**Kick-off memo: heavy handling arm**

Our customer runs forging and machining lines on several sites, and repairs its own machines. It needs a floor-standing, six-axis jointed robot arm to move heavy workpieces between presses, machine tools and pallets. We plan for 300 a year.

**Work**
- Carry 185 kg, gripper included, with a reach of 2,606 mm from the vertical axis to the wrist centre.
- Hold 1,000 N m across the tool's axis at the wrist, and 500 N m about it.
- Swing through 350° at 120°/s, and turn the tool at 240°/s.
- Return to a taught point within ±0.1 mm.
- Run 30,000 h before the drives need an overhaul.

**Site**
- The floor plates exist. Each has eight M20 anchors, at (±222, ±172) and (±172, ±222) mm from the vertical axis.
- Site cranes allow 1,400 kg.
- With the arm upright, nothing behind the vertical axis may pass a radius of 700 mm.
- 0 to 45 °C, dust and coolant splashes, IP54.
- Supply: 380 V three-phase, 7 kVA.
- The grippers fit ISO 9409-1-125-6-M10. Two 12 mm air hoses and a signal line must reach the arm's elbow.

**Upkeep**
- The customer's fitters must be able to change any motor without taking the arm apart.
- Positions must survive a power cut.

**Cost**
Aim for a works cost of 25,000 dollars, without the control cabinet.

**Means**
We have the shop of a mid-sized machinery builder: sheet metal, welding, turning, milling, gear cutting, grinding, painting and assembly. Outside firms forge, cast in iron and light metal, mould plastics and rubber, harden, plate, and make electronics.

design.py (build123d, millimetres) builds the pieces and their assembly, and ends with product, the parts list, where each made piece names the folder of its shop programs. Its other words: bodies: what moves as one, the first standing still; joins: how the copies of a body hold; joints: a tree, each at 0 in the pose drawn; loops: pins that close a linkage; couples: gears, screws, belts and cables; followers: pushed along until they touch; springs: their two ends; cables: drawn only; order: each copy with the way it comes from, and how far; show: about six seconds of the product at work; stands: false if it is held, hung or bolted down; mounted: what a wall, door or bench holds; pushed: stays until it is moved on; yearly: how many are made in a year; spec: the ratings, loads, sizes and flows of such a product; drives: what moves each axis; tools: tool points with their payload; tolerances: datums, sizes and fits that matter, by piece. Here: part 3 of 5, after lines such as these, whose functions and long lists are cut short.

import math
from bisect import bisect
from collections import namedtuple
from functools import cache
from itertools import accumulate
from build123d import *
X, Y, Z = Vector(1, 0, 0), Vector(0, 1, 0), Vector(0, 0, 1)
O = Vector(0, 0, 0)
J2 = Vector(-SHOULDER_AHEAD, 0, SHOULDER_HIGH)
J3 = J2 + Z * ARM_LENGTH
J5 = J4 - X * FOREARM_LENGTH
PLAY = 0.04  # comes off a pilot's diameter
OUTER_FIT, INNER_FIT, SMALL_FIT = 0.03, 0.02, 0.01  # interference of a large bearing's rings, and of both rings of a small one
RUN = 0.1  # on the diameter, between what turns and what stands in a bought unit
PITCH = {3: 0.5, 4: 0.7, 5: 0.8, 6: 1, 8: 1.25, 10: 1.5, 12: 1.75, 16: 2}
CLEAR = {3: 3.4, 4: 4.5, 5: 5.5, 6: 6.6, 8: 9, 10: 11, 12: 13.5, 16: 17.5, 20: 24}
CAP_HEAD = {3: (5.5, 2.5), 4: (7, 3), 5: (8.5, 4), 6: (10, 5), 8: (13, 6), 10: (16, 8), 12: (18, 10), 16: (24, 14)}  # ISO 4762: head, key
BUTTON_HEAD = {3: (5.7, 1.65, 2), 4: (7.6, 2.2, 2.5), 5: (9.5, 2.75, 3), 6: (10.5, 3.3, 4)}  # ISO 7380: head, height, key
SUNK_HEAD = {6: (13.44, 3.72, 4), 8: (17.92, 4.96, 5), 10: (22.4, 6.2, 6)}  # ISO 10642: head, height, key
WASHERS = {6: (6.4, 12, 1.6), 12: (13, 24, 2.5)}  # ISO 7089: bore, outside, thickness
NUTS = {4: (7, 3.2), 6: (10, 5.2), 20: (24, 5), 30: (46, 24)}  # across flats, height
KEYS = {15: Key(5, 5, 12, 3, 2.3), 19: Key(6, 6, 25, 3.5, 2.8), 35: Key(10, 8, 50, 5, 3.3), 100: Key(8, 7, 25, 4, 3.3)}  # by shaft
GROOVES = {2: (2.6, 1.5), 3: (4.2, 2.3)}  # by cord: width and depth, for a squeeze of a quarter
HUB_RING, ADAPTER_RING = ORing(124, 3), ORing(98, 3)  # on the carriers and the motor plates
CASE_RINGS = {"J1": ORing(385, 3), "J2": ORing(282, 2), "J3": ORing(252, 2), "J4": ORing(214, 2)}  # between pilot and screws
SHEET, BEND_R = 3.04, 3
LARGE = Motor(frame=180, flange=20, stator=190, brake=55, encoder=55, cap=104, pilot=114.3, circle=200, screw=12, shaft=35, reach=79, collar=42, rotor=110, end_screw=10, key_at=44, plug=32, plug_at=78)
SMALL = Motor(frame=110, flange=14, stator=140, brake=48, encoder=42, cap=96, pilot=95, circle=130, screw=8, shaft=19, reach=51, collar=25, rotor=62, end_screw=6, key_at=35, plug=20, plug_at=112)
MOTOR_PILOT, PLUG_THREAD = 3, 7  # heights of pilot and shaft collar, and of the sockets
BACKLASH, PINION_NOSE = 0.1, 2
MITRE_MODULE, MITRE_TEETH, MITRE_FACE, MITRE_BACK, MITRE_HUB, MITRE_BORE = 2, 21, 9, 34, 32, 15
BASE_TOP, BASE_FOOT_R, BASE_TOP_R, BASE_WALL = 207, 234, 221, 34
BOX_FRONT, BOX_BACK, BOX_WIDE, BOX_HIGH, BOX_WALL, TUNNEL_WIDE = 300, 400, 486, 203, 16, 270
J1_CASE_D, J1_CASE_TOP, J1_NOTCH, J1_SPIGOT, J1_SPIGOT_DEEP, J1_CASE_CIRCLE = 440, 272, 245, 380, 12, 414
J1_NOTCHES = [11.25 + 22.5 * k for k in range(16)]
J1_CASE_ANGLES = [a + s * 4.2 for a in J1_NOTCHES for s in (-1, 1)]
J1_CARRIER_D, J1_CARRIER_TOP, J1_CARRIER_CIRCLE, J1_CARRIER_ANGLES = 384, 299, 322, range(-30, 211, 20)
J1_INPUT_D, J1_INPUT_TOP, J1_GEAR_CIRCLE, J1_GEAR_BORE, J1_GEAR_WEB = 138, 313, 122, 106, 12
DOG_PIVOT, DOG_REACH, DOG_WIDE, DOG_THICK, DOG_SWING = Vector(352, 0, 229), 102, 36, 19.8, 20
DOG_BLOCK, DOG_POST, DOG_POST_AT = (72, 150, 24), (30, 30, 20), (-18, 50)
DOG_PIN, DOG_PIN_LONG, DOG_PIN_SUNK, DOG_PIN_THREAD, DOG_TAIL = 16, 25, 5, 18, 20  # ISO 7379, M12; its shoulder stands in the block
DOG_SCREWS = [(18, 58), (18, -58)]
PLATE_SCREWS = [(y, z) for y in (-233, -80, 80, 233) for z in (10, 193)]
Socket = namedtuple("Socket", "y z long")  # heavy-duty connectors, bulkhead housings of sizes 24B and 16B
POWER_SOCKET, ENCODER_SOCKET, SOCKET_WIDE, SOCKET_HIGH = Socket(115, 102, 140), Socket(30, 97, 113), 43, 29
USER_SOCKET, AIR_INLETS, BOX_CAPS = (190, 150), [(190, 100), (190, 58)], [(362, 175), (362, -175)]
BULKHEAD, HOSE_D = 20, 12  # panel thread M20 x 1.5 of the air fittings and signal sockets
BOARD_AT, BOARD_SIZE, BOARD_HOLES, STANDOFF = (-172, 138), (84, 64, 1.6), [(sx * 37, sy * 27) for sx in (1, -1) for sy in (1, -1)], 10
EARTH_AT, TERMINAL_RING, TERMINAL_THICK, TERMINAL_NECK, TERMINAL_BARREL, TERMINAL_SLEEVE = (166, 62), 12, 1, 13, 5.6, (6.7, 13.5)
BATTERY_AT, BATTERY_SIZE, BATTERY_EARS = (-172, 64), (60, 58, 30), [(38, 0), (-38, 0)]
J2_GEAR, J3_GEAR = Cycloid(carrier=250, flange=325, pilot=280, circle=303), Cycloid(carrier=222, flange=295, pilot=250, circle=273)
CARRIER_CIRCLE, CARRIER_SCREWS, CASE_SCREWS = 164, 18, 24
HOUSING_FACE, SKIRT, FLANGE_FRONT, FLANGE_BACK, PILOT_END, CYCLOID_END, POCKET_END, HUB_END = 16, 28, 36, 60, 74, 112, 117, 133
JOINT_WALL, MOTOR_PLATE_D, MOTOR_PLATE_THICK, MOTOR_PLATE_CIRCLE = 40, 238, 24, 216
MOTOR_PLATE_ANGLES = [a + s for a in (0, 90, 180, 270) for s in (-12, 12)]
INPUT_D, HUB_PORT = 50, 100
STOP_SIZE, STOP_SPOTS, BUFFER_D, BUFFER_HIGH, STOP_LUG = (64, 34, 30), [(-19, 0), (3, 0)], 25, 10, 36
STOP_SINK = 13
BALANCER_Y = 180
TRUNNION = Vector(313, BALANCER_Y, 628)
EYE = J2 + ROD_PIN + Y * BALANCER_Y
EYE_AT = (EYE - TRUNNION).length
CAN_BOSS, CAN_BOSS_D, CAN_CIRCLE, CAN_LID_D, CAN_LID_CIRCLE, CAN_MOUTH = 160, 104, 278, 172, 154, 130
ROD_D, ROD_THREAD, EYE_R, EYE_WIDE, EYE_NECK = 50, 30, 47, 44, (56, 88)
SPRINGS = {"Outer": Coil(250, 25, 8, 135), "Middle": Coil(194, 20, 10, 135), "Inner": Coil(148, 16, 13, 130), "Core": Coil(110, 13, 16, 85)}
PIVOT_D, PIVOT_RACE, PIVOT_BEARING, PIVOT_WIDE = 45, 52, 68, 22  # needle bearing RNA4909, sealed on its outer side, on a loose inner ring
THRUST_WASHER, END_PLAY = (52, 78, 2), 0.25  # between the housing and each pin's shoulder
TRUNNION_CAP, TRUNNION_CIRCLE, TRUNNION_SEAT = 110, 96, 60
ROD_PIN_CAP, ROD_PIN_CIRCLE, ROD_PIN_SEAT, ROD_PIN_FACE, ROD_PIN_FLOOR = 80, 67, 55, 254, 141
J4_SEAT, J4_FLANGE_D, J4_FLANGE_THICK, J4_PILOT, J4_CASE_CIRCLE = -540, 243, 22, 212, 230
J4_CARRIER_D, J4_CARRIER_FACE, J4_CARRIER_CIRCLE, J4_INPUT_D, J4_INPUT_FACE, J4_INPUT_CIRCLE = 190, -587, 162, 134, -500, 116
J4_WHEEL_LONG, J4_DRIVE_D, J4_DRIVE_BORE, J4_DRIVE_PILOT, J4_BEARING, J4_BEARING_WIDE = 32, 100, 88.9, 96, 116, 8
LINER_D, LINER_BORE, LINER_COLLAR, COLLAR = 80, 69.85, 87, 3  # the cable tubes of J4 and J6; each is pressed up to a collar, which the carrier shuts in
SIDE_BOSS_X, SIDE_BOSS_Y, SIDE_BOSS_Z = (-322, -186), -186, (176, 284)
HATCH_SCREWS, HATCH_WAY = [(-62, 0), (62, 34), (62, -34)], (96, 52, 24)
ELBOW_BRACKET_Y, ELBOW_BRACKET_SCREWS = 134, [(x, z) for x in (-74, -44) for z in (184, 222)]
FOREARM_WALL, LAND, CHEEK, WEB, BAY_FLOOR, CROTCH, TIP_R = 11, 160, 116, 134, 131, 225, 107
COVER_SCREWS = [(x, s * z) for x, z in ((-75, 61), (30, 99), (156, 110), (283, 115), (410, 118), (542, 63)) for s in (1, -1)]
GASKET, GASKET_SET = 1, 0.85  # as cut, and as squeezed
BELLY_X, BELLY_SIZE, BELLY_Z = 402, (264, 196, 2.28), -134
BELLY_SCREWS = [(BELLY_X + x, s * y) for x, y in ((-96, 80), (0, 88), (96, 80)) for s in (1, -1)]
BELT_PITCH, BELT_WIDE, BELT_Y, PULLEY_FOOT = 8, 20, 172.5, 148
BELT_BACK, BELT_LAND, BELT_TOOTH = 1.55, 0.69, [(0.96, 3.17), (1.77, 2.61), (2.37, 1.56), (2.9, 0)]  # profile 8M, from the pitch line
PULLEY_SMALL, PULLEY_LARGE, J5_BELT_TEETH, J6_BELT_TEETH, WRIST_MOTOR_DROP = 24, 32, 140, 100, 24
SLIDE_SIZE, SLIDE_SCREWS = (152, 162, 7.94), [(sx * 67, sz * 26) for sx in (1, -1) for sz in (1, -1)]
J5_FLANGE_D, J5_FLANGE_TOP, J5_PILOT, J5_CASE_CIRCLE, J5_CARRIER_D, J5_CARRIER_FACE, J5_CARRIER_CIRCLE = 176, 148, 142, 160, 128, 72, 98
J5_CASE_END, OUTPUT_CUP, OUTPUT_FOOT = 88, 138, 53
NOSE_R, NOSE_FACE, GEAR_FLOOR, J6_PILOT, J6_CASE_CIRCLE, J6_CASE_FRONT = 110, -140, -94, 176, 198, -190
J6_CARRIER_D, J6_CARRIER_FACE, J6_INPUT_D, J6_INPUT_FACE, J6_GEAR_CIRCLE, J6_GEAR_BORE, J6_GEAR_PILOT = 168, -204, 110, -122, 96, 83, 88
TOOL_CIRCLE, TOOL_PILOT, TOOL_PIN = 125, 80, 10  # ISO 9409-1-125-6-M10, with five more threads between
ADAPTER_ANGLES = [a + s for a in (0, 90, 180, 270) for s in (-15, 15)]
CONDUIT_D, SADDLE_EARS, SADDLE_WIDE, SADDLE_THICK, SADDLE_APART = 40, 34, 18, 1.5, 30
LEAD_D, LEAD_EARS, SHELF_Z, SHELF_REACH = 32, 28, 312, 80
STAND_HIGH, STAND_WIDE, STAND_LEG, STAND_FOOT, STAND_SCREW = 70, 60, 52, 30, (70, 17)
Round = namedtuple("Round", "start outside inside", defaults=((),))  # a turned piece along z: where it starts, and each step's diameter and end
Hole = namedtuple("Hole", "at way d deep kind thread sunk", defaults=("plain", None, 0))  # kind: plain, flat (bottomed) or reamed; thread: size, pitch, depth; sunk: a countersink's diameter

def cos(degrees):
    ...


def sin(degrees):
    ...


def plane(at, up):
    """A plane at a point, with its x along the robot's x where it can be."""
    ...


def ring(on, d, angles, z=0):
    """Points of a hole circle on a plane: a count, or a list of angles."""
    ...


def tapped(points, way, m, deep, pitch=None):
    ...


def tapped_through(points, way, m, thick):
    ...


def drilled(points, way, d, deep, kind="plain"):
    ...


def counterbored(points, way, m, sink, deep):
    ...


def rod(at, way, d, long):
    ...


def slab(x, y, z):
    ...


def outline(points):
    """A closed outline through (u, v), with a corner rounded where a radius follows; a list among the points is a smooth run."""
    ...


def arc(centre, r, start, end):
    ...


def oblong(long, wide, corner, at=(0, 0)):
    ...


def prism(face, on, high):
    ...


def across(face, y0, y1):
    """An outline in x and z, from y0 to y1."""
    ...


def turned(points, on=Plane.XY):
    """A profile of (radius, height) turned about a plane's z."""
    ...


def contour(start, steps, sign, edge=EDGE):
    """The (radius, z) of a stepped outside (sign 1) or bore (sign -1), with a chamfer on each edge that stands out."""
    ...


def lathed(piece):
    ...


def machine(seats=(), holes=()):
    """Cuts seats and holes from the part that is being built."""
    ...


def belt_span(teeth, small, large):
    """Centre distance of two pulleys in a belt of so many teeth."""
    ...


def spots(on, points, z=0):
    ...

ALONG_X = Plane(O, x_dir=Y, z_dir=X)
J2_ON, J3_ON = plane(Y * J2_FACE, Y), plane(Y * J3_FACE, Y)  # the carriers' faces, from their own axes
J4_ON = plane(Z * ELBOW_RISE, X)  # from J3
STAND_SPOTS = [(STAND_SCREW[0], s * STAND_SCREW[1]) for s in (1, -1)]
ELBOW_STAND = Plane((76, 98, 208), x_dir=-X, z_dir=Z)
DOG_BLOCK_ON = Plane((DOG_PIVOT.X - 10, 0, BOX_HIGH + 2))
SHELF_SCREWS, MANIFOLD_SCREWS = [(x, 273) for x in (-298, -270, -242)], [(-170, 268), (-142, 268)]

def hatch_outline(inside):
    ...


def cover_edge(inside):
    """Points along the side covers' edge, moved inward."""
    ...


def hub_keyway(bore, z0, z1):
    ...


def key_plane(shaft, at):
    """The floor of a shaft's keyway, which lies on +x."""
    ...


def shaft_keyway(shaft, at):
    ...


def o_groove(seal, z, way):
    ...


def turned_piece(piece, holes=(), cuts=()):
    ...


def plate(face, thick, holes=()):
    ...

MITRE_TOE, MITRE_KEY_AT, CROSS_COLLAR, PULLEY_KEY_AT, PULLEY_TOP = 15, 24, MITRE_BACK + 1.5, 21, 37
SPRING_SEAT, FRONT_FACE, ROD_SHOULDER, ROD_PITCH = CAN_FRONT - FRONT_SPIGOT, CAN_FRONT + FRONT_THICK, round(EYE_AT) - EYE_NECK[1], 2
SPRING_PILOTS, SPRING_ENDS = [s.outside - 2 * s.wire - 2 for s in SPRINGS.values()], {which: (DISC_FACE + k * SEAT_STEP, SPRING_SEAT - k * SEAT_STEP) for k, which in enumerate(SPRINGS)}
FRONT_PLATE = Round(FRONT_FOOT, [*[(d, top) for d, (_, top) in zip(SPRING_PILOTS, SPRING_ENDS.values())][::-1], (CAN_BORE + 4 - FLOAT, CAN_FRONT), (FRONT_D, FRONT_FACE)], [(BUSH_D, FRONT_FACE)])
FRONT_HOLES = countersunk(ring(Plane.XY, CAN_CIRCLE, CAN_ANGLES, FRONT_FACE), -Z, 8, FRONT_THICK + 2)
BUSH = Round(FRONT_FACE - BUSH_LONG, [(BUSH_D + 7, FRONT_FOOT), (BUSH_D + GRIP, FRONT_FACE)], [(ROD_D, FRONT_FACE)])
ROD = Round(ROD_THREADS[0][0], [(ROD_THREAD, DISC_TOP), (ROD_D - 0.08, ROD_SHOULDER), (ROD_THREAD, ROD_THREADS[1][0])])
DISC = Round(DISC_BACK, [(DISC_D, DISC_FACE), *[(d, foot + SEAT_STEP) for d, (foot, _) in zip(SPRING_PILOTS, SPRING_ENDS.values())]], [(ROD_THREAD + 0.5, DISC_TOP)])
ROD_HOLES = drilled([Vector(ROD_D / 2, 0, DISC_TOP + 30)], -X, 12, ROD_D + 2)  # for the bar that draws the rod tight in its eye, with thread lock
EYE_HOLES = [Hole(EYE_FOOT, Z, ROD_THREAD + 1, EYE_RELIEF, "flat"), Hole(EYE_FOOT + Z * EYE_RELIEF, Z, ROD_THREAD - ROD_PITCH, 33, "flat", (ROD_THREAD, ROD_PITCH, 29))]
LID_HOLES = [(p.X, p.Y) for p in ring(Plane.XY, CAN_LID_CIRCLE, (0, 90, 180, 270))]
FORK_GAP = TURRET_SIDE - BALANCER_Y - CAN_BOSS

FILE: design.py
TRUNNION_PIN = Round(-12, [(TRUNNION_CAP, 0), (TRUNNION_SEAT - PLAY, FORK_GAP - THRUST_WASHER[2] - END_PLAY), (THRUST_WASHER[0] - 0.5, FORK_GAP - END_PLAY), (PIVOT_D + INNER_FIT, FORK_GAP + PIVOT_WIDE - 1)])
TRUNNION_HOLES = (counterbored(ring(Plane.XY, TRUNNION_CIRCLE, range(0, 360, 30), -12), Z, 6, 6, 14) + [Hole(Z * -12, Z, 5, 40, "plain", (6, PITCH[6], 8))]
                  + drilled([Z * TRUNNION_PIN.outside[-1][1]], -Z, 5, 40) + tapped(ring(Plane.XY, 34, (0, 180), -12), Z, 8, 14))  # the last: for a puller
EYE_FACE = ROD_PIN_FACE - BALANCER_Y - EYE_WIDE / 2
EYE_PIN = Round(-10, [(ROD_PIN_CAP, 0), (ROD_PIN_SEAT - 0.02, EYE_FACE - 3), (PIVOT_RACE - 0.5, EYE_FACE), (PIVOT_D + INNER_FIT, EYE_FACE + EYE_WIDE + 2), (PIVOT_D - 0.02, EYE_FACE + EYE_WIDE + 16)])
EYE_PIN_HOLES = counterbored(ring(Plane.XY, ROD_PIN_CIRCLE, range(0, 360, 45), -10), Z, 5, 5, 12) + tapped([Z * -10], Z, 12, 24)  # the last: for a puller


@cache
def make_balancer_front_plate():
    return turned_piece(FRONT_PLATE, FRONT_HOLES)


@cache
def make_rod_bush():
    return turned_piece(BUSH)


@cache
def make_balancer_rod():
    return turned_piece(ROD, ROD_HOLES)


@cache
def make_spring_disc():
    return turned_piece(DISC)


def eye_outline():
    half, long = EYE_NECK[0] / 2, EYE_AT - ROD_SHOULDER
    return outline([arc((0, 0), EYE_R, -15, 195), (-half, -long + 10, 20), (-half, -long), (half, -long), (half, -long + 10, 20)])


@cache
def make_rod_eye():
    with BuildPart() as eye:
        add(across(eye_outline(), -EYE_WIDE / 2, EYE_WIDE / 2))
        add(rod(-Y * EYE_WIDE, Y, PIVOT_BEARING - OUTER_FIT, 2 * EYE_WIDE), mode=Mode.SUBTRACT)
        machine(holes=EYE_HOLES)
    return eye.part


def spring(which):
    size, (foot, top) = SPRINGS[which], SPRING_ENDS[which]
    with BuildPart() as coil:
        with BuildSketch():
            Circle(size.outside / 2)
            Circle(size.outside / 2 - size.wire, mode=Mode.SUBTRACT)
        extrude(amount=top - foot)
    return coil.part


@cache
def make_outer_spring():
    return spring("Outer")


@cache
def make_middle_spring():
    return spring("Middle")


@cache
def make_inner_spring():
    return spring("Inner")


@cache
def make_core_spring():
    return spring("Core")


def pierced(face, *groups):
    """A blank with round holes: each group is a diameter and its places."""
    with BuildSketch(mode=Mode.PRIVATE) as blank:
        add(face)
        for d, places in groups:
            with Locations(*places):
                Circle(d / 2, mode=Mode.SUBTRACT)
    return blank.face()


def lid_blank():
    return pierced(Face(Wire.make_circle(CAN_LID_D / 2)), (CLEAR[5], LID_HOLES))


@cache
def make_balancer_lid():
    return plate(lid_blank(), SHEET)


@cache
def make_trunnion_pin():
    return turned_piece(TRUNNION_PIN, TRUNNION_HOLES)


@cache
def make_rod_pin():
    return turned_piece(EYE_PIN, EYE_PIN_HOLES)


# ================================================================ stops
BUFFER_ON = plane(Vector(STOP_SIZE[0] / 2, 0, STOP_SIZE[2] / 2), X)
STOP_HOLES = counterbored(spots(Plane.XY, STOP_SPOTS, STOP_SIZE[2]), -Z, 12, STOP_SINK, STOP_SIZE[2] + 2) + tapped([BUFFER_ON.origin], -X, 6, 11)
DOG_POSTS = [(DOG_POST_AT[0], s * DOG_POST_AT[1]) for s in (1, -1)]
DOG_SEAT, DOG_SINK = DOG_PIVOT - DOG_BLOCK_ON.origin, 10
DOG_BLOCK_HOLES = (counterbored(spots(Plane.XY, DOG_SCREWS, DOG_BLOCK[2]), -Z, 12, DOG_SINK, DOG_BLOCK[2] + 2)
                   + drilled([DOG_SEAT], -Z, DOG_PIN, DOG_PIN_SUNK, "flat") + tapped_through([DOG_SEAT - Z * DOG_PIN_SUNK], -Z, 12, DOG_BLOCK[2] - DOG_PIN_SUNK))
DOG_HOLES = drilled([Z * DOG_THICK], -Z, DOG_PIN, DOG_THICK + 2, "reamed")


@cache
def make_stop_block():
    return plate(oblong(*STOP_SIZE[:2], 3), STOP_SIZE[2], STOP_HOLES)


@cache
def make_dog_block():
    with BuildPart() as block:
        extrude(oblong(*DOG_BLOCK[:2], 8), DOG_BLOCK[2], dir=Z)
        with BuildSketch(Plane.XY.offset(DOG_BLOCK[2])):
            with Locations(*DOG_POSTS):
                RectangleRounded(*DOG_POST[:2], 2)
        extrude(amount=DOG_POST[2])
        machine(holes=DOG_BLOCK_HOLES)
    return block.part


def dog_outline():
    return oblong(DOG_REACH + DOG_TAIL, DOG_WIDE, 8, ((DOG_TAIL - DOG_REACH) / 2, 0))


@cache
def make_stop_dog():
    return plate(dog_outline(), DOG_THICK, DOG_HOLES)


# ================================================================ sheet pieces
def socket_screws(socket):
    return [(socket.y + u * 16, socket.z + v * (socket.long / 2 - 5)) for u in (1, -1) for v in (1, -1)]


MANIFOLD_PORTS = [(-206, z) for z in (273, 309, 345)]  # y, z: signals, blue hose, red hose
MANIFOLD_THICK = 4.76
PLATE_X = BOX_BACK + GASKET_SET  # the back of the connector plate, on its gasket
SHELF_X = sum(x for x, _ in SHELF_SCREWS) / len(SHELF_SCREWS)
SHELF_WIDE, SHELF_FOOT, SHELF_SADDLES = 76, 262, [(u, SHELF_REACH - 38) for u in (-14, 14)]
BRACKET_SCREWS = [(ELBOW_STAND.origin.X - u, ELBOW_STAND.origin.Y + v) for u, v in STAND_SPOTS]
BRACKET_X, BRACKET_Z, BRACKET_REACH = (-90, -8, 22), (170, 236), 70  # front, start of the flange, back; foot and top; y of the flange's end


def connector_blank():
    with BuildSketch(mode=Mode.PRIVATE) as blank:
        add(pierced(oblong(BOX_WIDE, BOX_HIGH - 1, 3, (0, BOX_HIGH / 2 + 0.5)), (CLEAR[6], PLATE_SCREWS), (BULKHEAD + 0.4, [USER_SOCKET, *AIR_INLETS]),
                    (CLEAR[4], socket_screws(POWER_SOCKET) + socket_screws(ENCODER_SOCKET))))
        for socket in (POWER_SOCKET, ENCODER_SOCKET):
            with Locations(socket[:2]):
                RectangleRounded(SOCKET_WIDE - 8, socket.long - 27, 2, mode=Mode.SUBTRACT)
    return blank.face()


@cache
def make_connector_plate():
    return plate(connector_blank(), SHEET)


def connector_gasket_blank():
    outside, inside = oblong(BOX_WIDE, BOX_HIGH - 1, 3, (0, BOX_HIGH / 2 + 0.5)), oblong(BOX_WIDE - 40, BOX_HIGH - 40, 12, (0, BOX_HIGH / 2))
    return pierced(Face(outside.outer_wire(), [inside.outer_wire()]), (CLEAR[6], PLATE_SCREWS))


@cache
def make_connector_gasket():
    return plate(connector_gasket_blank(), GASKET)


def belly_blank():
    return pierced(oblong(*BELLY_SIZE[:2], 50, (BELLY_X, 0)), (CLEAR[5], BELLY_SCREWS))


@cache
def make_belly_cover():
    return plate(belly_blank(), BELLY_SIZE[2])


def gasket_blank():
    outside, inside = (Wire([Edge.make_three_point_arc(p[k - 2], p[k - 1], p[k]) for k in range(0, len(p), 2)]) for p in (cover_edge(0.5), cover_edge(16)))
    return pierced(Face(outside, [inside]), (CLEAR[5], COVER_SCREWS))

@cache
def make_cover_gasket():
    return plate(gasket_blank(), GASKET)


def hatch_gasket_blank():
    return pierced(Face(hatch_outline(0).outer_wire(), [oblong(*HATCH_WAY).outer_wire()]), (CLEAR[5], HATCH_SCREWS))


@cache
def make_hatch_gasket():
    return plate(hatch_gasket_blank(), GASKET)


def manifold_blank():
    y, top = MANIFOLD_PORTS[-1]
    return pierced(outline([(y - 19, 254, 6), (-130, 254, 6), (-130, 282, 6), (y + 19, 314, 20), (y + 19, top + 19, 12), (y - 19, top + 19, 12)]), (BULKHEAD + 0.4, MANIFOLD_PORTS), (CLEAR[6], MANIFOLD_SCREWS))


@cache
def make_manifold_plate():
    return plate(manifold_blank(), MANIFOLD_THICK)


STAND_TIP = SADDLE_EARS + 10
STAND_CLAMPS = [(u * SADDLE_EARS, v * SADDLE_APART / 2) for u in (1, -1) for v in (1, -1)]


@cache
def make_conduit_stand():
    t, r, leg, end = SHEET, BEND_R, STAND_LEG, STAND_LEG + STAND_FOOT
    with BuildPart() as stand:
        add(across(outline([(-STAND_TIP, STAND_HIGH - t), (leg - t, STAND_HIGH - t, r), (leg - t, 0, r + t), (end, 0), (end, t), (leg, t, r), (leg, STAND_HIGH, r + t), (-STAND_TIP, STAND_HIGH)]), -STAND_WIDE / 2, STAND_WIDE / 2))
        add([rod(p, Z, CLEAR[6], STAND_HIGH + 2) for p in spots(Plane.XY, STAND_CLAMPS + STAND_SPOTS, -1)], mode=Mode.SUBTRACT)
    return stand.part


@cache
def make_elbow_bracket():
    """From J3, like the elbow housing: a leaf on its side, and a flange under the conduit stand."""
    t, r, y, top = SHEET, BEND_R, ELBOW_BRACKET_Y, ELBOW_STAND.origin.Z
    (front, start, back), (foot, high) = BRACKET_X, BRACKET_Z
    with BuildPart() as bracket:
        add(across(bracket_leaf(), y, y + t))
        add(prism(outline([(y, top - t - r - 2), (y + t, top - t - r - 2), (y + t, top, r + t), (BRACKET_REACH, top), (BRACKET_REACH, top - t), (y, top - t, r)]), ALONG_X.offset(start), back - start))
        add([rod(Vector(*p, top - 5), Z, CLEAR[6], 10) for p in BRACKET_SCREWS], mode=Mode.SUBTRACT)
    return bracket.part


def bracket_leaf():
    (front, start, back), (foot, high), bend = BRACKET_X, BRACKET_Z, ELBOW_STAND.origin.Z - SHEET - BEND_R
    return pierced(outline([(front, foot, 5), (back, foot, 5), (back, bend), (start, bend), (start, bend - 4), (start - 5, bend - 4), (start - 5, high, 8), (front, high, 5)]), (CLEAR[6], ELBOW_BRACKET_SCREWS))


@cache
def make_shelf_bracket():
    """From J3: an angle on the side boss, with a shelf for the tool cable's saddles."""
    t, r, y = SHEET, BEND_R, SIDE_BOSS_Y
    with BuildPart() as shelf:
        add(prism(outline([(y - t, SHELF_FOOT), (y, SHELF_FOOT), (y, SHELF_Z - t, r), (y + SHELF_REACH, SHELF_Z - t), (y + SHELF_REACH, SHELF_Z), (y - t, SHELF_Z, r + t)]), ALONG_X.offset(SHELF_X - SHELF_WIDE / 2), SHELF_WIDE))
        add([rod(Vector(x, y + 1, z), -Y, CLEAR[6], 6) for x, z in SHELF_SCREWS], mode=Mode.SUBTRACT)
        add([rod(Vector(SHELF_X + u, y + v + s * LEAD_EARS, SHELF_Z + 1), -Z, CLEAR[6], 6) for u, v in SHELF_SADDLES for s in (1, -1)], mode=Mode.SUBTRACT)
    return shelf.part


@cache
def make_battery_board():
    return plate(pierced(oblong(*BOARD_SIZE[:2], 3), (3.2, BOARD_HOLES)), BOARD_SIZE[2])


# ================================================================ bought units
# ---------------------------------------------------------------- servo motors: the face on z = 0, the shaft toward +z, the plugs on +y
def motor_section(motor, wide):
    """A square with its corners fluted for the screws."""
    head = CAP_HEAD[motor.screw][0]
    a, n = wide / 2, motor.circle / 2 * cos(45) - head / 2 - 2
    return outline([(u * cos(t) - v * sin(t), u * sin(t) + v * cos(t), r) for t in (0, 90, 180, 270) for u, v, r in ((a, n, 3), (n, n, head / 2), (n, a, 3))])


def power_socket(motor):
    """The seat of the power and brake cable's plug."""
    return Vector(0, motor.frame / 2, -motor.plug_at)


def encoder_socket(motor):
    return Vector(0, motor.cap / 2 + 6, -motor.stator - motor.brake - 15)


def motor_end_hole(motor):
    return tapped([Z * motor.reach], -Z, motor.end_screw, 2 * motor.end_screw + 2)


@cache
def make_motor_stator(motor):
    socket = power_socket(motor)
    with BuildPart() as stator:
        extrude(oblong(motor.frame, motor.frame, motor.frame / 9), motor.flange, dir=-Z)
        extrude(motor_section(motor, motor.frame - 6), motor.stator, dir=-Z)
        add(rod(O, Z, motor.pilot - PLAY, MOTOR_PILOT))
        add([prism(oblong(1.5 * motor.plug, 1.5 * motor.plug, 4), plane(socket, Y), -6), rod(socket, Y, motor.plug - 8, PLUG_THREAD)])
        add([rod(-Z * motor.stator, Z, motor.rotor + 2, motor.stator - motor.flange - 8), rod(-Z * 40, Z, motor.collar + RUN, 50)], mode=Mode.SUBTRACT)
        machine(holes=drilled(ring(Plane.XY, motor.circle, 4), -Z, CLEAR[motor.screw], motor.flange))
    return stator.part


@cache
def make_motor_rotor(motor):
    back, disc = -motor.stator - motor.brake, -motor.stator - motor.brake / 2
    steps = [(12, back), (motor.collar, disc - 5), (motor.rotor, disc + 5), (motor.collar, -motor.stator + 12), (motor.rotor, -motor.flange - 12), (motor.collar, MOTOR_PILOT), (motor.shaft - 0.02, motor.reach)]
    return turned_piece(Round(back - 20, steps), motor_end_hole(motor), [shaft_keyway(motor.shaft, motor.key_at)])


@cache
def make_motor_brake(motor):
    with BuildPart() as brake:
        add(prism(motor_section(motor, motor.frame), Plane.XY.offset(-motor.stator), -motor.brake))
        add([rod(-Z * motor.stator, -Z, motor.collar + RUN, motor.brake), rod(-Z * (motor.stator + motor.brake / 2 - 5.1), -Z, motor.rotor + 2, 10.2)], mode=Mode.SUBTRACT)
    return brake.part


@cache
def make_motor_encoder(motor):
    on, socket = Plane.XY.offset(-motor.stator - motor.brake), encoder_socket(motor)
    with BuildPart() as encoder:
        add(turned([(0, 0), (motor.cap / 2, 0), (motor.cap / 2, -motor.encoder, 6), (0, -motor.encoder)], on))
        with BuildSketch(on.offset(-8)):
            with PolarLocations(motor.cap / 2, 24):
                Rectangle(4, 4)
        extrude(amount=-motor.encoder, mode=Mode.SUBTRACT)
        add([slab((-15, 15), (0, socket.Y), (socket.Z - 14, socket.Z + 14)), rod(socket, Y, SMALL.plug - 8, PLUG_THREAD)])
        add([rod(on.origin, -Z, motor.collar + 2, 1), rod(on.origin, -Z, 12 + RUN, 22)], mode=Mode.SUBTRACT)
    return encoder.part


def plug_outlet(d):
    return Vector(d, 0, d / 2 + 2)


@cache
def make_angled_plug(d):
    with BuildPart() as plug:
        add(turned([(d / 2 - 4, 0), (d / 2 + 2, 0), (d / 2 + 2, 6), (d / 2, 6), (d / 2, d + 2, 3), (0, d + 2), (0, PLUG_THREAD + 1), (d / 2 - 4, PLUG_THREAD + 1)]))
        add(rod(plug_outlet(d), -X, d - 6, d / 2 + 3))
    return plug.part


# ---------------------------------------------------------------- cycloidal reducers: case, carrier and input, without their cranks and discs
Reducer = namedtuple("Reducer", "case carrier input case_holes carrier_holes input_holes", defaults=((),))


def race(d, z0, z1, end, deep=8):
    """A bearing inside a unit, as a waist from z0 to z1: the steps of the inner part, and those of the bore round it."""
    return [(d, z0 - RUN / 2), (d - deep, z1 + RUN / 2), (d, end)], [(d + RUN, z0), (d - deep + RUN, z1), (d + RUN, end)]


def j1_reducer():
    foot, main, sun = BASE_TOP - J1_SPIGOT_DEEP, race(346, 214, 252, J1_CASE_TOP), race(J1_INPUT_D - PLAY, 214, 252, J1_CARRIER_TOP)
    return Reducer(Round(foot, [(J1_SPIGOT - PLAY, BASE_TOP), (J1_CASE_D, J1_CASE_TOP)], main[1]), Round(foot + 1, [*main[0][:2], (346, J1_CASE_TOP + 1), (J1_CARRIER_D - PLAY, J1_CARRIER_TOP)], sun[1]),
                   Round(foot + 3, [*sun[0][:2], (J1_INPUT_D - PLAY, J1_INPUT_TOP)], [(J1_GEAR_BORE, J1_INPUT_TOP)]), drilled(ring(Plane.XY, J1_CASE_CIRCLE, J1_CASE_ANGLES, J1_NOTCH), -Z, CLEAR[12], J1_NOTCH - BASE_TOP + 1),
                   tapped(ring(Plane.XY, J1_CARRIER_CIRCLE, J1_CARRIER_ANGLES, J1_CARRIER_TOP), -Z, 16, 27), tapped(ring(Plane.XY, J1_GEAR_CIRCLE, 6, J1_INPUT_TOP), -Z, 8, 16))


def solid_reducer(gear):
    """J2 and J3: the input gear's sleeve takes the motor's shaft."""
    front, back, face = FLANGE_FRONT - 12, CYCLOID_END - 10, -JOINT_WALL - MOTOR_PLATE_THICK
    main, sun = race(gear.carrier - 10, 44, 84, back), race(40, 44, 84, back)
    return Reducer(Round(front, [(gear.pilot, FLANGE_FRONT), (gear.flange, FLANGE_BACK), (gear.pilot - PLAY, PILOT_END), (gear.pilot - 14, CYCLOID_END)], [*main[1], (40 + RUN, CYCLOID_END)]),
                   Round(0, [(gear.carrier - PLAY, front - 1), *main[0][:2], (gear.carrier - 10, back - 1)], [(INPUT_D + 2, 26), *sun[1][:2], (40 + RUN, back - 1)]),
                   Round(face + MOTOR_PILOT + 1, [(INPUT_D, 24), *sun[0][:2], (40, CYCLOID_END - 1)], [(LARGE.shaft, face + LARGE.reach + 3), (0, CYCLOID_END - 1)]),
                   drilled(ring(Plane.XY, gear.circle, CASE_SCREWS, FLANGE_FRONT), Z, CLEAR[12], FLANGE_BACK - FLANGE_FRONT + 1), tapped(ring(Plane.XY, CARRIER_CIRCLE, CARRIER_SCREWS), Z, 16, 31))


def j4_reducer():
    front, back = J4_SEAT - J4_FLANGE_THICK, J4_INPUT_FACE - 5
    main, sun = race(184, -552, -520, back), race(J4_INPUT_D, -552, -520, back)
    return Reducer(Round(front - 12, [(204, front), (J4_FLANGE_D, J4_SEAT), (J4_PILOT - PLAY, back)], main[1]), Round(J4_CARRIER_FACE, [(J4_CARRIER_D - PLAY, front - 13), *main[0]], [(LINER_COLLAR + 1, J4_CARRIER_FACE + COLLAR + 0.2), (LINER_D + 4, front - 8), *sun[1]]),
                   Round(front - 7, [*sun[0][:2], (J4_INPUT_D, J4_INPUT_FACE)], [(J4_DRIVE_PILOT, J4_INPUT_FACE)]), drilled(ring(Plane.XY, J4_CASE_CIRCLE, 24, front), Z, CLEAR[8], J4_FLANGE_THICK + 1),
                   tapped(ring(Plane.XY, J4_CARRIER_CIRCLE, 12, J4_CARRIER_FACE), Z, 12, 23), tapped(ring(Plane.XY, J4_INPUT_CIRCLE, 8, J4_INPUT_FACE), -Z, 6, 13))


def j5_reducer():
    """Its carrier is screwed on from outside, right through."""
    top = J5_FLANGE_TOP - 2
    main, sun = race(J5_CARRIER_D - PLAY, 98, 132, top, 4), race(27, 98, 132, top, 4)
    return Reducer(Round(J5_CASE_END, [(J5_PILOT - PLAY, WEB), (J5_FLANGE_D, J5_FLANGE_TOP)], [*main[1][:2], (J5_CARRIER_D + 1, J5_FLANGE_TOP)]), Round(J5_CARRIER_FACE, main[0], sun[1]),
                   Round(J5_CARRIER_FACE + 4, [*sun[0][:2], (27, PULLEY_FOOT), (SMALL.shaft - 0.02, PULLEY_FOOT + PULLEY_TOP)]), drilled(ring(Plane.XY, J5_CASE_CIRCLE, 16, J5_FLANGE_TOP), -Z, CLEAR[8] + 1, J5_FLANGE_TOP - WEB + 1),
                   counterbored(ring(Plane.XY, J5_CARRIER_CIRCLE, 12, top), -Z, 10, top - WEB, top - J5_CARRIER_FACE + 1))


def j6_reducer():
    back = NOSE_FACE + 5
    main, sun = race(160, -174, -150, back), race(J6_INPUT_D, -174, -150, back, 6)
    return Reducer(Round(J6_CASE_FRONT, [(2 * NOSE_R, NOSE_FACE), (J6_PILOT - PLAY, back)], main[1]), Round(J6_CARRIER_FACE, [(J6_CARRIER_D - PLAY, J6_CASE_FRONT - 1), *main[0]], [(LINER_COLLAR + 1, J6_CARRIER_FACE + COLLAR + 0.2), (LINER_D + 4, -186), *sun[1]]),
                   Round(-185, [*sun[0][:2], (J6_INPUT_D, J6_INPUT_FACE)], [(J6_GEAR_PILOT, J6_INPUT_FACE)]), counterbored(ring(Plane.XY, J6_CASE_CIRCLE, 8, J6_CASE_FRONT), Z, 8, 9, NOSE_FACE - J6_CASE_FRONT + 1),
                   tapped(ring(Plane.XY, TOOL_CIRCLE, ADAPTER_ANGLES, J6_CARRIER_FACE), Z, 8, 18), tapped(ring(Plane.XY, J6_GEAR_CIRCLE, 8, J6_INPUT_FACE), -Z, 4, 10))


REDUCERS = {"J1": j1_reducer(), "J2": solid_reducer(J2_GEAR), "J3": solid_reducer(J3_GEAR), "J4": j4_reducer(), "J5": j5_reducer(), "J6": j6_reducer()}
CASE_FACES = {"J1": (BASE_TOP, 1), "J2": (FLANGE_BACK, -1), "J3": (FLANGE_BACK, -1), "J4": (J4_SEAT, -1)}  # where the groove is, and the way into it
CARRIER_RINGS = {"J2": HUB_RING, "J3": HUB_RING, "J4": HUB_RING, "J6": ADAPTER_RING}


@cache
def make_reducer_case(joint):
    notches = [prism(oblong(60, 54, 8, (J1_CASE_CIRCLE / 2 + 18, 0)), Plane.XY.offset(J1_NOTCH).rotated((0, 0, a)), 40) for a in J1_NOTCHES]
    groove = [o_groove(CASE_RINGS[joint], *CASE_FACES[joint])] if joint in CASE_RINGS else []
    return turned_piece(REDUCERS[joint].case, REDUCERS[joint].case_holes, groove + ([notches] if joint == "J1" else []))


@cache
def make_reducer_carrier(joint):
    unit = REDUCERS[joint]
    return turned_piece(unit.carrier, unit.carrier_holes, [o_groove(CARRIER_RINGS[joint], unit.carrier.start, 1)] if joint in CARRIER_RINGS else [])


@cache
def make_reducer_input(joint):
    unit = REDUCERS[joint]
    keyway = [hub_keyway(LARGE.shaft, unit.input.start, unit.input.inside[0][1] - 1)] if joint in ("J2", "J3") else [shaft_keyway(SMALL.shaft, PULLEY_FOOT + PULLEY_KEY_AT)] if joint == "J5" else []
    return turned_piece(unit.input, unit.input_holes, keyway)


# ---------------------------------------------------------------- belts, pulleys and mitre gears
def pitch_r(teeth):
    return teeth * BELT_PITCH / (2 * math.pi)


@cache
def make_timing_belt(teeth, driven):
    """Round the driven pulley, at the origin, and the motor's pulley, on +x."""
    r1, r2, span = pitch_r(driven), pitch_r(PULLEY_SMALL), belt_span(teeth, PULLEY_SMALL, driven)
    lean = math.asin((r1 - r2) / span)
    wrap, run = r1 * (math.pi / 2 + lean), span * math.cos(lean)

    def point(s, h):  # s along the upper half from the far side of the driven pulley, h outside the pitch line
        if s < wrap:
            return -(r1 + h) * math.cos(s / r1), (r1 + h) * math.sin(s / r1)
        if s < wrap + run:
            return (r1 + h) * math.sin(lean) + (s - wrap) * math.cos(lean), (r1 + h) * math.cos(lean) - (s - wrap) * math.sin(lean)
        turn = (teeth * BELT_PITCH / 2 - s) / r2
        return span + (r2 + h) * math.cos(turn), (r2 + h) * math.sin(turn)

    tooth = [(-u, h) for u, h in BELT_TOOTH[::-1]] + BELT_TOOTH
    upper = [point(s, -BELT_LAND - h) for k in range(teeth // 2 + 1) for u, h in tooth if 0 < (s := k * BELT_PITCH + u) < teeth * BELT_PITCH / 2]
    turn = 90 - math.degrees(lean)
    back = outline([arc((0, 0), r1 + BELT_BACK, turn, 360 - turn), arc((span, 0), r2 + BELT_BACK, -turn, turn)])
    with BuildPart() as belt:
        extrude(Face(back.outer_wire(), [Wire.make_polygon(upper + [(x, -y) for x, y in upper[::-1]])]), BELT_WIDE / 2, both=True)
    return belt.part


def set_screw_hole(bore, hub, z, m):
    return tapped([Vector(0, hub / 2, z)], -Y, m, (hub - bore) / 2 + 1)


PULLEY_HUB, PULLEY_SET_AT, MITRE_SET_AT = 39, 7, MITRE_BACK - 4.5


@cache
def make_timing_pulley(teeth):
    r, start = pitch_r(teeth) - BELT_LAND, BELT_Y - PULLEY_FOOT - BELT_WIDE / 2 - 1
    groove = [(-u - 0.15, h + 0.15 * (h > 0)) for u, h in BELT_TOOTH[::-1]] + [(u + 0.15, h + 0.15 * (h > 0)) for u, h in BELT_TOOTH]
    rim = [((r - h - 0.03) * math.cos(t := (k * BELT_PITCH + u) / pitch_r(teeth)), (r - h - 0.03) * math.sin(t)) for k in range(teeth) for u, h in groove]
    with BuildPart() as pulley:
        add(lathed(Round(0, [(27, 2), (PULLEY_HUB, start - 1.5), (2 * r + 8, start), (2 * r - 10, start + BELT_WIDE + 2), (2 * r + 8, PULLEY_TOP)], [(SMALL.shaft, PULLEY_TOP)])))
        add(prism(Face(Wire.make_polygon(rim), [Wire.make_circle(r - 6)]), Plane.XY.offset(start), BELT_WIDE + 2))
        add(hub_keyway(SMALL.shaft, 0, PULLEY_TOP), mode=Mode.SUBTRACT)
        machine(holes=set_screw_hole(SMALL.shaft, PULLEY_HUB, PULLEY_SET_AT, 6))
    return pulley.part


@cache
def make_mitre_gear():
    """Straight teeth whose cones meet at the origin; the first tooth is on +x."""
    m, r = MITRE_MODULE, MITRE_MODULE * MITRE_TEETH / 2
    cone = r / cos(45)
    toe = 1 - MITRE_FACE / cone
    heel = lambda h, k=1: (k * (r + h * cos(45)), k * (r - h * cos(45)))
    half = lambda h: (math.pi * m + 2 * BACKLASH) / 4 + h * math.tan(math.radians(20)) + h * h / 24
    flank = [(half(h), h) for h in (-1.25 * m, -0.6 * m, 0, 0.6 * m, 1.2 * m)]
    gap = [Vector(heel(h)[0], u, heel(h)[1]) for u, h in flank + [(-u, h) for u, h in flank[::-1]]]
    cut = Solid.make_loft([Wire.make_polygon([p * k for p in gap]) for k in (toe - 0.1, 1.05)], ruled=True)
    with BuildPart() as gear:
        add(turned([(MITRE_BORE / 2, heel(-3, toe)[1]), heel(-3, toe), heel(m, toe), heel(m), heel(-4), (MITRE_HUB / 2, heel(-4)[1]), (MITRE_HUB / 2, MITRE_BACK - 1), (13.5, MITRE_BACK), (MITRE_BORE / 2, MITRE_BACK)]))
        add([cut.rotate(Axis.Z, 360 * (k + 0.5) / MITRE_TEETH) for k in range(MITRE_TEETH)], mode=Mode.SUBTRACT)
        add(hub_keyway(MITRE_BORE, 10, MITRE_BACK), mode=Mode.SUBTRACT)
        machine(holes=set_screw_hole(MITRE_BORE, MITRE_HUB, MITRE_SET_AT, 4))
    return gear.part


# ---------------------------------------------------------------- bearings and seals, standing on z = 0
def track_d(bore, outside, track):
    """The outside of an inner ring; a needle bearing's has its standard size."""
    return track - PLAY if track else bore + 0.32 * (outside - bore)


@cache
def make_inner_ring(bore, outside, wide, track=None):
    return turned_piece(Round(0, [(track_d(bore, outside, track), wide)], [(bore, wide)]))


@cache
def make_outer_ring(bore, outside, wide, track=None, snap_ring=False):
    """With its balls or needles and their shields."""
    inner = track_d(bore, outside, track) + RUN
    steps = [(outside, wide - 2.2), (outside + 5.6, wide - 1), (outside, wide)] if snap_ring else [(outside, wide)]
    with BuildPart() as bearing:
        add(turned(contour(0, steps, 1, 0.3) + [(outside / 2 - 0.16 * (outside - bore), wide), (outside / 2 - 0.16 * (outside - bore), wide - 0.3), (inner / 2, wide - 0.3), (inner / 2, 0.3),
                                                 (outside / 2 - 0.16 * (outside - bore), 0.3), (outside / 2 - 0.16 * (outside - bore), 0)]))
    return bearing.part


@cache
def make_shaft_seal(shaft, outside, wide):
    """The lip's open side faces the grease, at +z."""
    r, h = shaft / 2, (outside - shaft) / 2
    body = [(0.93, 0), (1, 0.1), (1, 0.9), (0.93, 1), (0.76, 1), (0.72, 0.95), (0.72, 0.28)]
    lip = [(0.3, 0.28), (0.3, 0.95), (0.23, 0.95), (0, 0.72), (0.2, 0.28), (0.22, 0)]
    with BuildPart() as seal:
        add(turned([(r + a * h, b * wide) for a, b in body] + [(r + a * wide, b * wide) for a, b in lip]))
    return seal.part


@cache
def make_o_ring(bore, cord):
    with BuildPart() as seal:
        Torus((bore + cord) / 2, cord / 2)
    return seal.part


# ---------------------------------------------------------------- fasteners: the bearing face on z = 0, the shank toward -z
def hexagon(flats):
    return Face(Wire.make_polygon([(flats / 2 / cos(30) * cos(a), flats / 2 / cos(30) * sin(a)) for a in range(0, 360, 60)]))


def socket_screw(profile, key, top, deep):
    with BuildPart() as screw:
        add(turned(profile))
        add(prism(hexagon(key), Plane.XY.offset(top), -deep), mode=Mode.SUBTRACT)
    return screw.part


def shank(m, long):
    return [(0, -long), (m / 2 - 0.6, -long), (m / 2, -long + 0.6)]


@cache
def make_cap_screw(m, long):
    head, key = CAP_HEAD[m]
    return socket_screw([*shank(m, long), (m / 2, 0), (head / 2, 0), (head / 2, 0.9 * m), (0.44 * head, m), (0, m)], key, m, 0.55 * m)


@cache
def make_button_screw(m, long):
    head, high, key = BUTTON_HEAD[m]
    return socket_screw([*shank(m, long), (m / 2, 0), (head / 2, 0), [(head / 2, 0.15 * high), (0.38 * head, 0.66 * high), (0.2 * head, high)], (0, high)], key, high, 0.7 * high)


@cache
def make_sunk_screw(m, long):
    head, high, key = SUNK_HEAD[m]
    return socket_screw([*shank(m, long), (m / 2, -high), (head / 2, 0), (0, 0)], key, 0, 0.6 * high)


@cache
def make_set_screw(m, long):
    return socket_screw([*shank(m, long), (m / 2, 0), (0, 0)], m / 2, 0, m / 2)


@cache
def make_shoulder_screw():
    r = (DOG_PIN - PLAY) / 2
    return socket_screw([*shank(12, DOG_PIN_LONG + DOG_PIN_THREAD), (6, -DOG_PIN_LONG), (r, -DOG_PIN_LONG), (r, 0), (12, 0), (12, 10), (11, 11), (0, 11)], 8, 11, 5.6)


@cache
def make_grease_plug():
    return socket_screw([(0, -8), (4.3, -8), (4.9, -7.4), (5, -4), (5, -0.6), (4.5, 0), (0, 0)], 5, 0, 4)


@cache
def make_nut(m):
    with BuildPart() as nut:
        extrude(hexagon(NUTS[m][0]), NUTS[m][1], dir=Z)
        add(rod(O, Z, m, NUTS[m][1]), mode=Mode.SUBTRACT)
    return nut.part


@cache
def make_washer(bore, outside, thick):
    return plate(Face(Wire.make_circle(outside / 2), [Wire.make_circle(bore / 2)]), thick)


@cache
def make_earth_terminal():
    with BuildPart() as terminal:
        with BuildSketch():
            Circle(TERMINAL_RING / 2)
            with Locations((TERMINAL_NECK / 2 - 0.1, 0)):
                Rectangle(TERMINAL_NECK - 0.2, 0.85 * TERMINAL_BARREL)
            Circle(WASHERS[6][0] / 2, mode=Mode.SUBTRACT)
        extrude(amount=TERMINAL_THICK)
        with BuildSketch(Plane.YZ.offset(TERMINAL_NECK - 0.8)):
            with Locations((0, TERMINAL_BARREL / 2)):
                Circle(TERMINAL_BARREL / 2)
                Circle(TERMINAL_BARREL / 2 - TERMINAL_THICK, mode=Mode.SUBTRACT)
        extrude(amount=6.2)
    return terminal.part


@cache
def make_earth_terminal_sleeve():
    with BuildPart() as sleeve:
        with BuildSketch(Plane.YZ.offset(TERMINAL_NECK)):
            with Locations((0, TERMINAL_BARREL / 2)):
                Circle(TERMINAL_SLEEVE[0] / 2)
                Circle(TERMINAL_BARREL / 2 + 0.03, mode=Mode.SUBTRACT)
        extrude(amount=TERMINAL_SLEEVE[1])
        fillet(sleeve.edges().filter_by(GeomType.CIRCLE).group_by(Axis.X)[-1].sort_by(SortBy.RADIUS)[-1], 0.2)
    return sleeve.part


@cache
def make_key(shaft):
    key = KEYS[shaft]
    with BuildPart() as part:
        with BuildSketch():
            SlotOverall(key.long, key.wide)
        extrude(amount=key.high)
        chamfer(part.edges().filter_by(Axis.Z, reverse=True), 0.3)
    return part.part


def hexagon_fitting(profile, flats, z0, z1):
    with BuildPart() as fitting:
        add(prism(hexagon(flats), Plane.XY.offset(z0), z1 - z0))
        add(rod(Z * z0, Z, flats - 1, z1 - z0), mode=Mode.SUBTRACT)
        add(turned(profile))
    return fitting.part


@cache
def make_grease_nipple():
    return hexagon_fitting([(1.2, -5.5), (3, -5.5), (3, 0), (3.2, 0), (3.2, 3), (2.45, 4.4), (2.45, 5.8), (3.25, 6.8), (3.25, 7.9), (1.5, 10.5), (0, 10.5), (0, 3), (1.2, 3)], 7, 0, 3)


@cache
def make_standoff():
    return hexagon_fitting([(0, -6), (1.5, -6), (1.5, 0), (2.5, 0), (2.5, STANDOFF), (1.5, STANDOFF), (1.5, STANDOFF - 6), (0, STANDOFF - 6)], 5.5, 0, STANDOFF)


@cache
def make_air_bulkhead():
    r = BULKHEAD / 2
    return hexagon_fitting([(4.5, -10), (HOSE_D / 2 + 0.1, -10), (HOSE_D / 2 + 0.1, -24), (8.5, -24), (8.5, -20), (r, -20), (r, 0), (11.8, 0), (11.8, 8), (r, 8), (r, 14), (8.5, 14), (8.5, 17), (HOSE_D / 2 + 0.1, 17), (HOSE_D / 2 + 0.1, 2), (4.5, 2)], 24, 0, 8)


@cache
def make_signal_socket():
    r = BULKHEAD / 2
    return hexagon_fitting([(0, -20), (r, -20), (r, 0), (13.3, 0), (13.3, 5), (11.5, 5), (11.5, 22), (9.5, 22), (9.5, 10), (0, 10)], 27, 0, 5)


@cache
def make_heavy_socket(long):
    """A bulkhead housing with its insert and its locking lever; the long side lies along y."""
    wide, high = SOCKET_WIDE, SOCKET_HIGH
    with BuildPart() as socket:
        extrude(oblong(wide, long, 4), 4, dir=Z)
        extrude(oblong(wide, long - 23, 4), high, dir=Z)
        add(prism(oblong(wide - 9, long - 28, 2), Plane.XY, -14))
        add(prism(oblong(wide - 7, long - 30, 2), Plane.XY.offset(high), -12), mode=Mode.SUBTRACT)
        with BuildSketch(Plane.XY.offset(high - 12)):
            with GridLocations(12, 9, 2, (long - 36) // 9):
                Circle(1.5)
        extrude(amount=9)
        add([rod(Y * s * (long / 2 - 13) + Z * 16, Y * s, 8, 7) for s in (1, -1)])
        add([across(outline([(-7, 10, 4), (wide / 2 + 12, 18), (wide / 2 + 12, 34, 4), (-7, 24, 4)]), s * (long / 2 - 10) - 1, s * (long / 2 - 10) + 1) for s in (1, -1)])
        add(slab((wide / 2 + 4, wide / 2 + 12), (10 - long / 2, long / 2 - 10), (20, 31)))
        machine(holes=drilled(spots(Plane.XY, socket_screws(Socket(0, 0, long)), 4), -Z, CLEAR[4], 5))
    return socket.part


@cache
def make_buffer():
    with BuildPart() as buffer:
        add(turned([*shank(6, 9), (3, 0), (BUFFER_D / 2, 0), (BUFFER_D / 2, BUFFER_HIGH, 3), (0, BUFFER_HIGH)]))
    return buffer.part


@cache
def make_blanking_plug():
    with BuildPart() as plug:
        add(turned([(0, 0), (9, 0), (9, -14), (12, -14), (12.6, -12), (12.6, 0), (22, 0), (22, 8, 3), (0, 8)]))
    return plug.part


@cache
def make_saddle(d, ears):
    """A two-lug pipe saddle on z = 0, for a conduit along y."""
    t, r = SADDLE_THICK, d / 2 + 0.2
    with BuildPart() as saddle:
        add(across(outline([(ears + 8, 0), (ears + 8, t), (r + t, t, t), arc((0, r), r + t, 0, 180), (-r - t, t, t), (-ears - 8, t), (-ears - 8, 0), (-r, 0, 2 * t), arc((0, r), r, 180, 0), (r, 0, 2 * t)]), -SADDLE_WIDE / 2, SADDLE_WIDE / 2))
        add([rod(X * s * ears, Z, CLEAR[6], t) for s in (1, -1)], mode=Mode.SUBTRACT)
    return saddle.part


@cache
def make_battery_pack():
    with BuildPart() as pack:
        extrude(pierced(oblong(BATTERY_SIZE[0] + 28, 20, 5), (CLEAR[4], BATTERY_EARS)), 3, dir=Z)
        extrude(oblong(*BATTERY_SIZE[:2], 5), BATTERY_SIZE[2], dir=Z)
    return pack.part


# ================================================================ where each copy stands, what it moves with, and the order of assembly
AT, BODIES, JOINS, MOTORS, UNITS = {}, {"base": []}, [], {}, {}


def fit(name, body, *places):
    """Notes the places of new copies of a piece, and gives their names."""
    first = len(AT.setdefault(name, []))
    AT[name] += [on.location for on in places]
    copies = [f"{name}-{first + k + 1}" for k in range(len(places))]
    BODIES.setdefault(body, []).extend(copies)
    return copies


def xyz(v):
    return [round(c, 4) for c in v]


def put(copies, way=None, travel=0):
    return {"put": copies, **({"from": xyz(way), "travel": travel} if way else {})}


def aside(name, steps, way, travel):
    """A group that is built on the bench, and its way in."""
    return [{"group": name, "steps": steps}, put([f"@{name}"], way, travel)]


def screws(kind, m, long, body, points, up):
    lock = ", thread lock" if long <= 16 or kind == "Countersunk" else ""  # too short to keep their preload by stretch
    return put(fit(f"{kind} screw M{m}x{long}{lock}", body, *[plane(p, up) for p in points]), up, long + 4)


def led_in(step, *moves):
    """A step whose way goes on round corners."""
    return {"put": step["put"], "path": [xyz(Vector(step["from"]) * step["travel"]), *map(xyz, moves)]}


def pressed(copies, into):
    JOINS.extend([copy, into, "press"] for copy in copies)
    return copies


def on_link(origin, on):
    return Plane(origin + on.origin, x_dir=on.x_dir, z_dir=on.z_dir)


def spun(on, angle):
    return Plane(on.origin, x_dir=on.x_dir * cos(angle) + on.y_dir * sin(angle), z_dir=on.z_dir)


def flipped(on):
    return Plane(on.origin, x_dir=on.x_dir, z_dir=-on.z_dir)


def within(on, local):
    return Plane(on.location * local.location)


def key(shaft, body, on, at):
    seat = within(on, key_plane(shaft, at))
    return put(fit(f"Key {KEYS[shaft].wide}x{KEYS[shaft].high}", body, seat), seat.z_dir, 10)


def bearing(name, on, inner_body, shaft, outer_body, housing):
    return pressed(fit(f"{name} inner ring", inner_body, on), shaft) + pressed(fit(f"{name} outer ring", outer_body, on), housing)


def needles(on, body, housing):
    return put(pressed(fit("Needle bearing outer ring", body, on), housing), on.z_dir, 30)


def pivot_pin(name, body, cap, rings, travel):
    """Its inner rings are pressed on at the bench, up to its shoulder, and slide into the needles with it."""
    pin = fit(name, body, flipped(cap))
    steps = [put(pin), *[put(pressed(fit("Needle bearing inner ring", body, on), pin[0]), -cap.z_dir, 65) for on in rings]]
    return aside(pin[0].lower().replace("-", " "), steps, cap.z_dir, travel)


def plugs(body, points, up):
    return put(fit("Grease plug", body, *[plane(p, up) for p in points]), up, 12)


def motor(joint, size, body, face, shaft, sockets, headings, spin=None):
    """A motor with its key and its two plugs; the shaft's keyway looks along spin."""
    name, rotor = "Large motor" if size is LARGE else "Small motor", f"{joint} rotor"
    on = Plane(face, x_dir=sockets.cross(shaft), z_dir=shaft)
    turning = Plane(face, x_dir=spin or on.x_dir, z_dir=shaft)
    unit = fit(f"{name} stator", body, on) + fit(f"{name} rotor", rotor, turning) + fit(f"{name} brake", body, on) + fit(f"{name} encoder", body, on)
    seats = [Plane(on.from_local_coords(p), x_dir=way, z_dir=sockets) for p, way in zip((power_socket(size), encoder_socket(size)), headings)]
    leads = [(body, seat.from_local_coords(plug_outlet(d)), seat.x_dir) for seat, d in zip(seats, (size.plug, SMALL.plug))]
    MOTORS[joint] = Drive(unit, on, turning, *leads)
    return [put(unit), key(size.shaft, rotor, turning, size.key_at), put(fit(f"{name} plug", body, seats[0]) + fit("Encoder plug", body, seats[1]), sockets, 9)]


def motor_screws(joint, size, body, long):
    on = MOTORS[joint].on
    return screws("Cap", size.screw, long, body, ring(on, size.circle, 4, -size.flange), -on.z_dir)


def motor_pinion(joint, size, thick, long):
    on, rotor = MOTORS[joint].turning, f"{joint} rotor"
    end = on.offset(size.reach + 1)
    return [put(fit(f"{joint} pinion", rotor, on), on.z_dir, size.reach + 5), put(fit("Large end washer" if size is LARGE else "Small end washer", rotor, end), on.z_dir, 5),
            screws("Countersunk", size.end_screw, long, rotor, [end.offset(thick).origin], on.z_dir)]


def reducer(joint, on, case, carrier, input_body, turning=None):
    UNITS[joint] = fit(f"{joint} reducer case", case, on) + fit(f"{joint} reducer carrier", carrier, on) + fit(f"{joint} reducer input", input_body, turning or on)
    return UNITS[joint]


def o_ring(seal, body, on, way, travel=6):
    """In a groove in the face of a plane; way: into the groove."""
    return put(fit(f"O-ring {seal.bore}x{seal.cord}", body, on.offset(way * (GROOVES[seal.cord][1] - seal.cord / 2))), on.z_dir * -way, travel)


def case_ring(joint, body, on):
    z, way = CASE_FACES[joint]
    return o_ring(CASE_RINGS[joint], body, on.offset(z), way, 60)


def washers(m, body, points, up, travel=30):
    return put(fit(f"Washer M{m}", body, *[plane(p, up) for p in points]), up, travel)


def arm_reducer(joint, gear, on, carrier, sockets):
    """J2 or J3: the case goes into the lower arm."""
    turning = Plane(on.origin, x_dir=sockets.cross(Y), z_dir=Y)
    unit = [put(reducer(joint, on, "lower arm", carrier, f"{joint} rotor", turning)), case_ring(joint, "lower arm", on)]
    return [*aside(f"{joint} reducer", unit, -Y, 130), screws("Cap", 12, 45, "lower arm", ring(on, gear.circle, CASE_SCREWS, FLANGE_FRONT), -Y), o_ring(HUB_RING, carrier, on, 1)]

def arm_motor(joint, on, body, sockets, headings):
    """J2 or J3: the carrier's screws, the motor plate and the motor."""
    face = on.offset(-JOINT_WALL - MOTOR_PLATE_THICK)
    motor_plate = fit("Motor plate", body, face)
    return [screws("Cap", 16, 50, body, ring(on, CARRIER_CIRCLE, CARRIER_SCREWS, 18 - JOINT_WALL), -Y),
            *aside(f"{joint} motor plate", [put(motor_plate), put(pressed(fit("Shaft seal 50", body, face.offset(6)), motor_plate[0]), -Y, 20), o_ring(HUB_RING, body, face.offset(MOTOR_PLATE_THICK), -1)], -Y, 260),
            screws("Cap", 8, 30, body, ring(face, MOTOR_PLATE_CIRCLE, MOTOR_PLATE_ANGLES, 9), -Y),
            *aside(f"{joint} motor", motor(joint, LARGE, body, face.origin, Y, sockets, headings), -Y, 300), motor_screws(joint, LARGE, body, 40)]


def pulley(teeth, body, on):
    """On a keyed shaft of 19, from the pulley's foot."""
    return [put(fit(f"Pulley {teeth}", body, on), on.z_dir, PULLEY_TOP + 5), led_in(screws("Set", 6, 8, body, [on.from_local_coords((0, SMALL.shaft / 2 + 8, PULLEY_SET_AT))], on.y_dir), on.y_dir * 28, on.z_dir * 50)]


def mitre(body, on):
    return [key(MITRE_BORE, body, on, MITRE_KEY_AT), put(fit("Mitre gear", body, on), -on.z_dir, 25), screws("Set", 4, 8, body, [on.from_local_coords((0, MITRE_BORE / 2 + 8, MITRE_SET_AT))], on.y_dir)]


def wrist_motor(joint, slide, belt, headings):
    on, rotor = on_link(J5, slide), f"{joint} rotor"
    steps = motor(joint, SMALL, "forearm", on.origin, on.z_dir, Z, headings, belt.x_dir)
    steps += [put(fit("Motor slide", "forearm", on), on.z_dir, 60), motor_screws(joint, SMALL, "forearm", 22), *pulley(PULLEY_SMALL, rotor, MOTORS[joint].turning.offset(PULLEY_FOOT - WEB))]
    top = SLIDE_SIZE[2]
    return [*aside(f"{joint} motor", steps, on.z_dir, 280), washers(6, "forearm", spots(on, SLIDE_SCREWS, top), on.z_dir),
            screws("Cap", 6, 20, "forearm", spots(on, SLIDE_SCREWS, top + WASHERS[6][2]), on.z_dir), {"put": fit(f"{joint} belt", "forearm", belt), "in_place": "threaded"}]


def stops(body, planes):
    steps = []
    for on in planes:
        buffer = within(on, BUFFER_ON)
        block = [put(fit("Stop block", body, on)), put(fit("Buffer", body, buffer), buffer.z_dir, 12)]
        steps += [*aside(f"stop {len(AT['Stop block'])}", block, on.z_dir, 10), screws("Cap", 12, 35, body, spots(on, STOP_SPOTS, STOP_SIZE[2] - STOP_SINK), on.z_dir)]
    return steps


def saddles(name, body, on, places):
    return put(fit(name, body, *[Plane(p, x_dir=on.x_dir, z_dir=on.z_dir) for p in spots(on, places)]), on.z_dir, 10)


def hung_saddles(d, body, points):
    """Under a pad, for what runs along x."""
    return put(fit(f"Saddle {d}", body, *[Plane(p, x_dir=Y, z_dir=-Z) for p in points]), -Z, 10)


def nuts(m, body, points, up, travel=14):
    return put(fit(f"Nut M{m}", body, *[plane(p, up) for p in points]), up, travel)


def stand(body, on, long=12):
    """A stand with two saddles over its shelf and two under it."""
    over, under, pair = on.offset(STAND_HIGH), flipped(on.offset(STAND_HIGH - SHEET)), [(0, s * SADDLE_APART / 2) for s in (1, -1)]
    steps = [put(fit("Conduit stand", body, on)), saddles("Saddle 40", body, over, pair), saddles("Saddle 40", body, under, pair),
             screws("Cap", 6, 16, body, spots(over, STAND_CLAMPS, SADDLE_THICK), on.z_dir), nuts(6, body, spots(under, STAND_CLAMPS, SADDLE_THICK), -on.z_dir)]
    return [*aside(f"stand {len(AT['Conduit stand'])}", steps, on.z_dir, 60), screws("Cap", 6, long, body, spots(on, STAND_SPOTS, SHEET), on.z_dir)]


def bulkheads(body, on, signal, air, thick):
    """A signal socket and two air fittings through a plate whose front is the plane."""
    return [put(fit("Signal socket", body, *[plane(p, on.z_dir) for p in spots(on, [signal])]) + fit("Air bulkhead", body, *[plane(p, on.z_dir) for p in spots(on, air)]), on.z_dir, 28),
            nuts(BULKHEAD, body, spots(on, [signal, *air], -thick), -on.z_dir, 24)]


Drive = namedtuple("Drive", "unit on turning power encoder")
SHOULDER, HEAD = on_link(J2, J2_ON), on_link(J3, J3_ON)
CAN_ON = Plane(TRUNNION, x_dir=Y.cross(EYE - TRUNNION), z_dir=EYE - TRUNNION)
FOREARM_ON, WRIST_ON, NOSE = on_link(J3, J4_ON), plane(J5, Y), plane(J5, X)
ADAPTER_ON = plane(J5 + X * J6_CARRIER_FACE, -X)
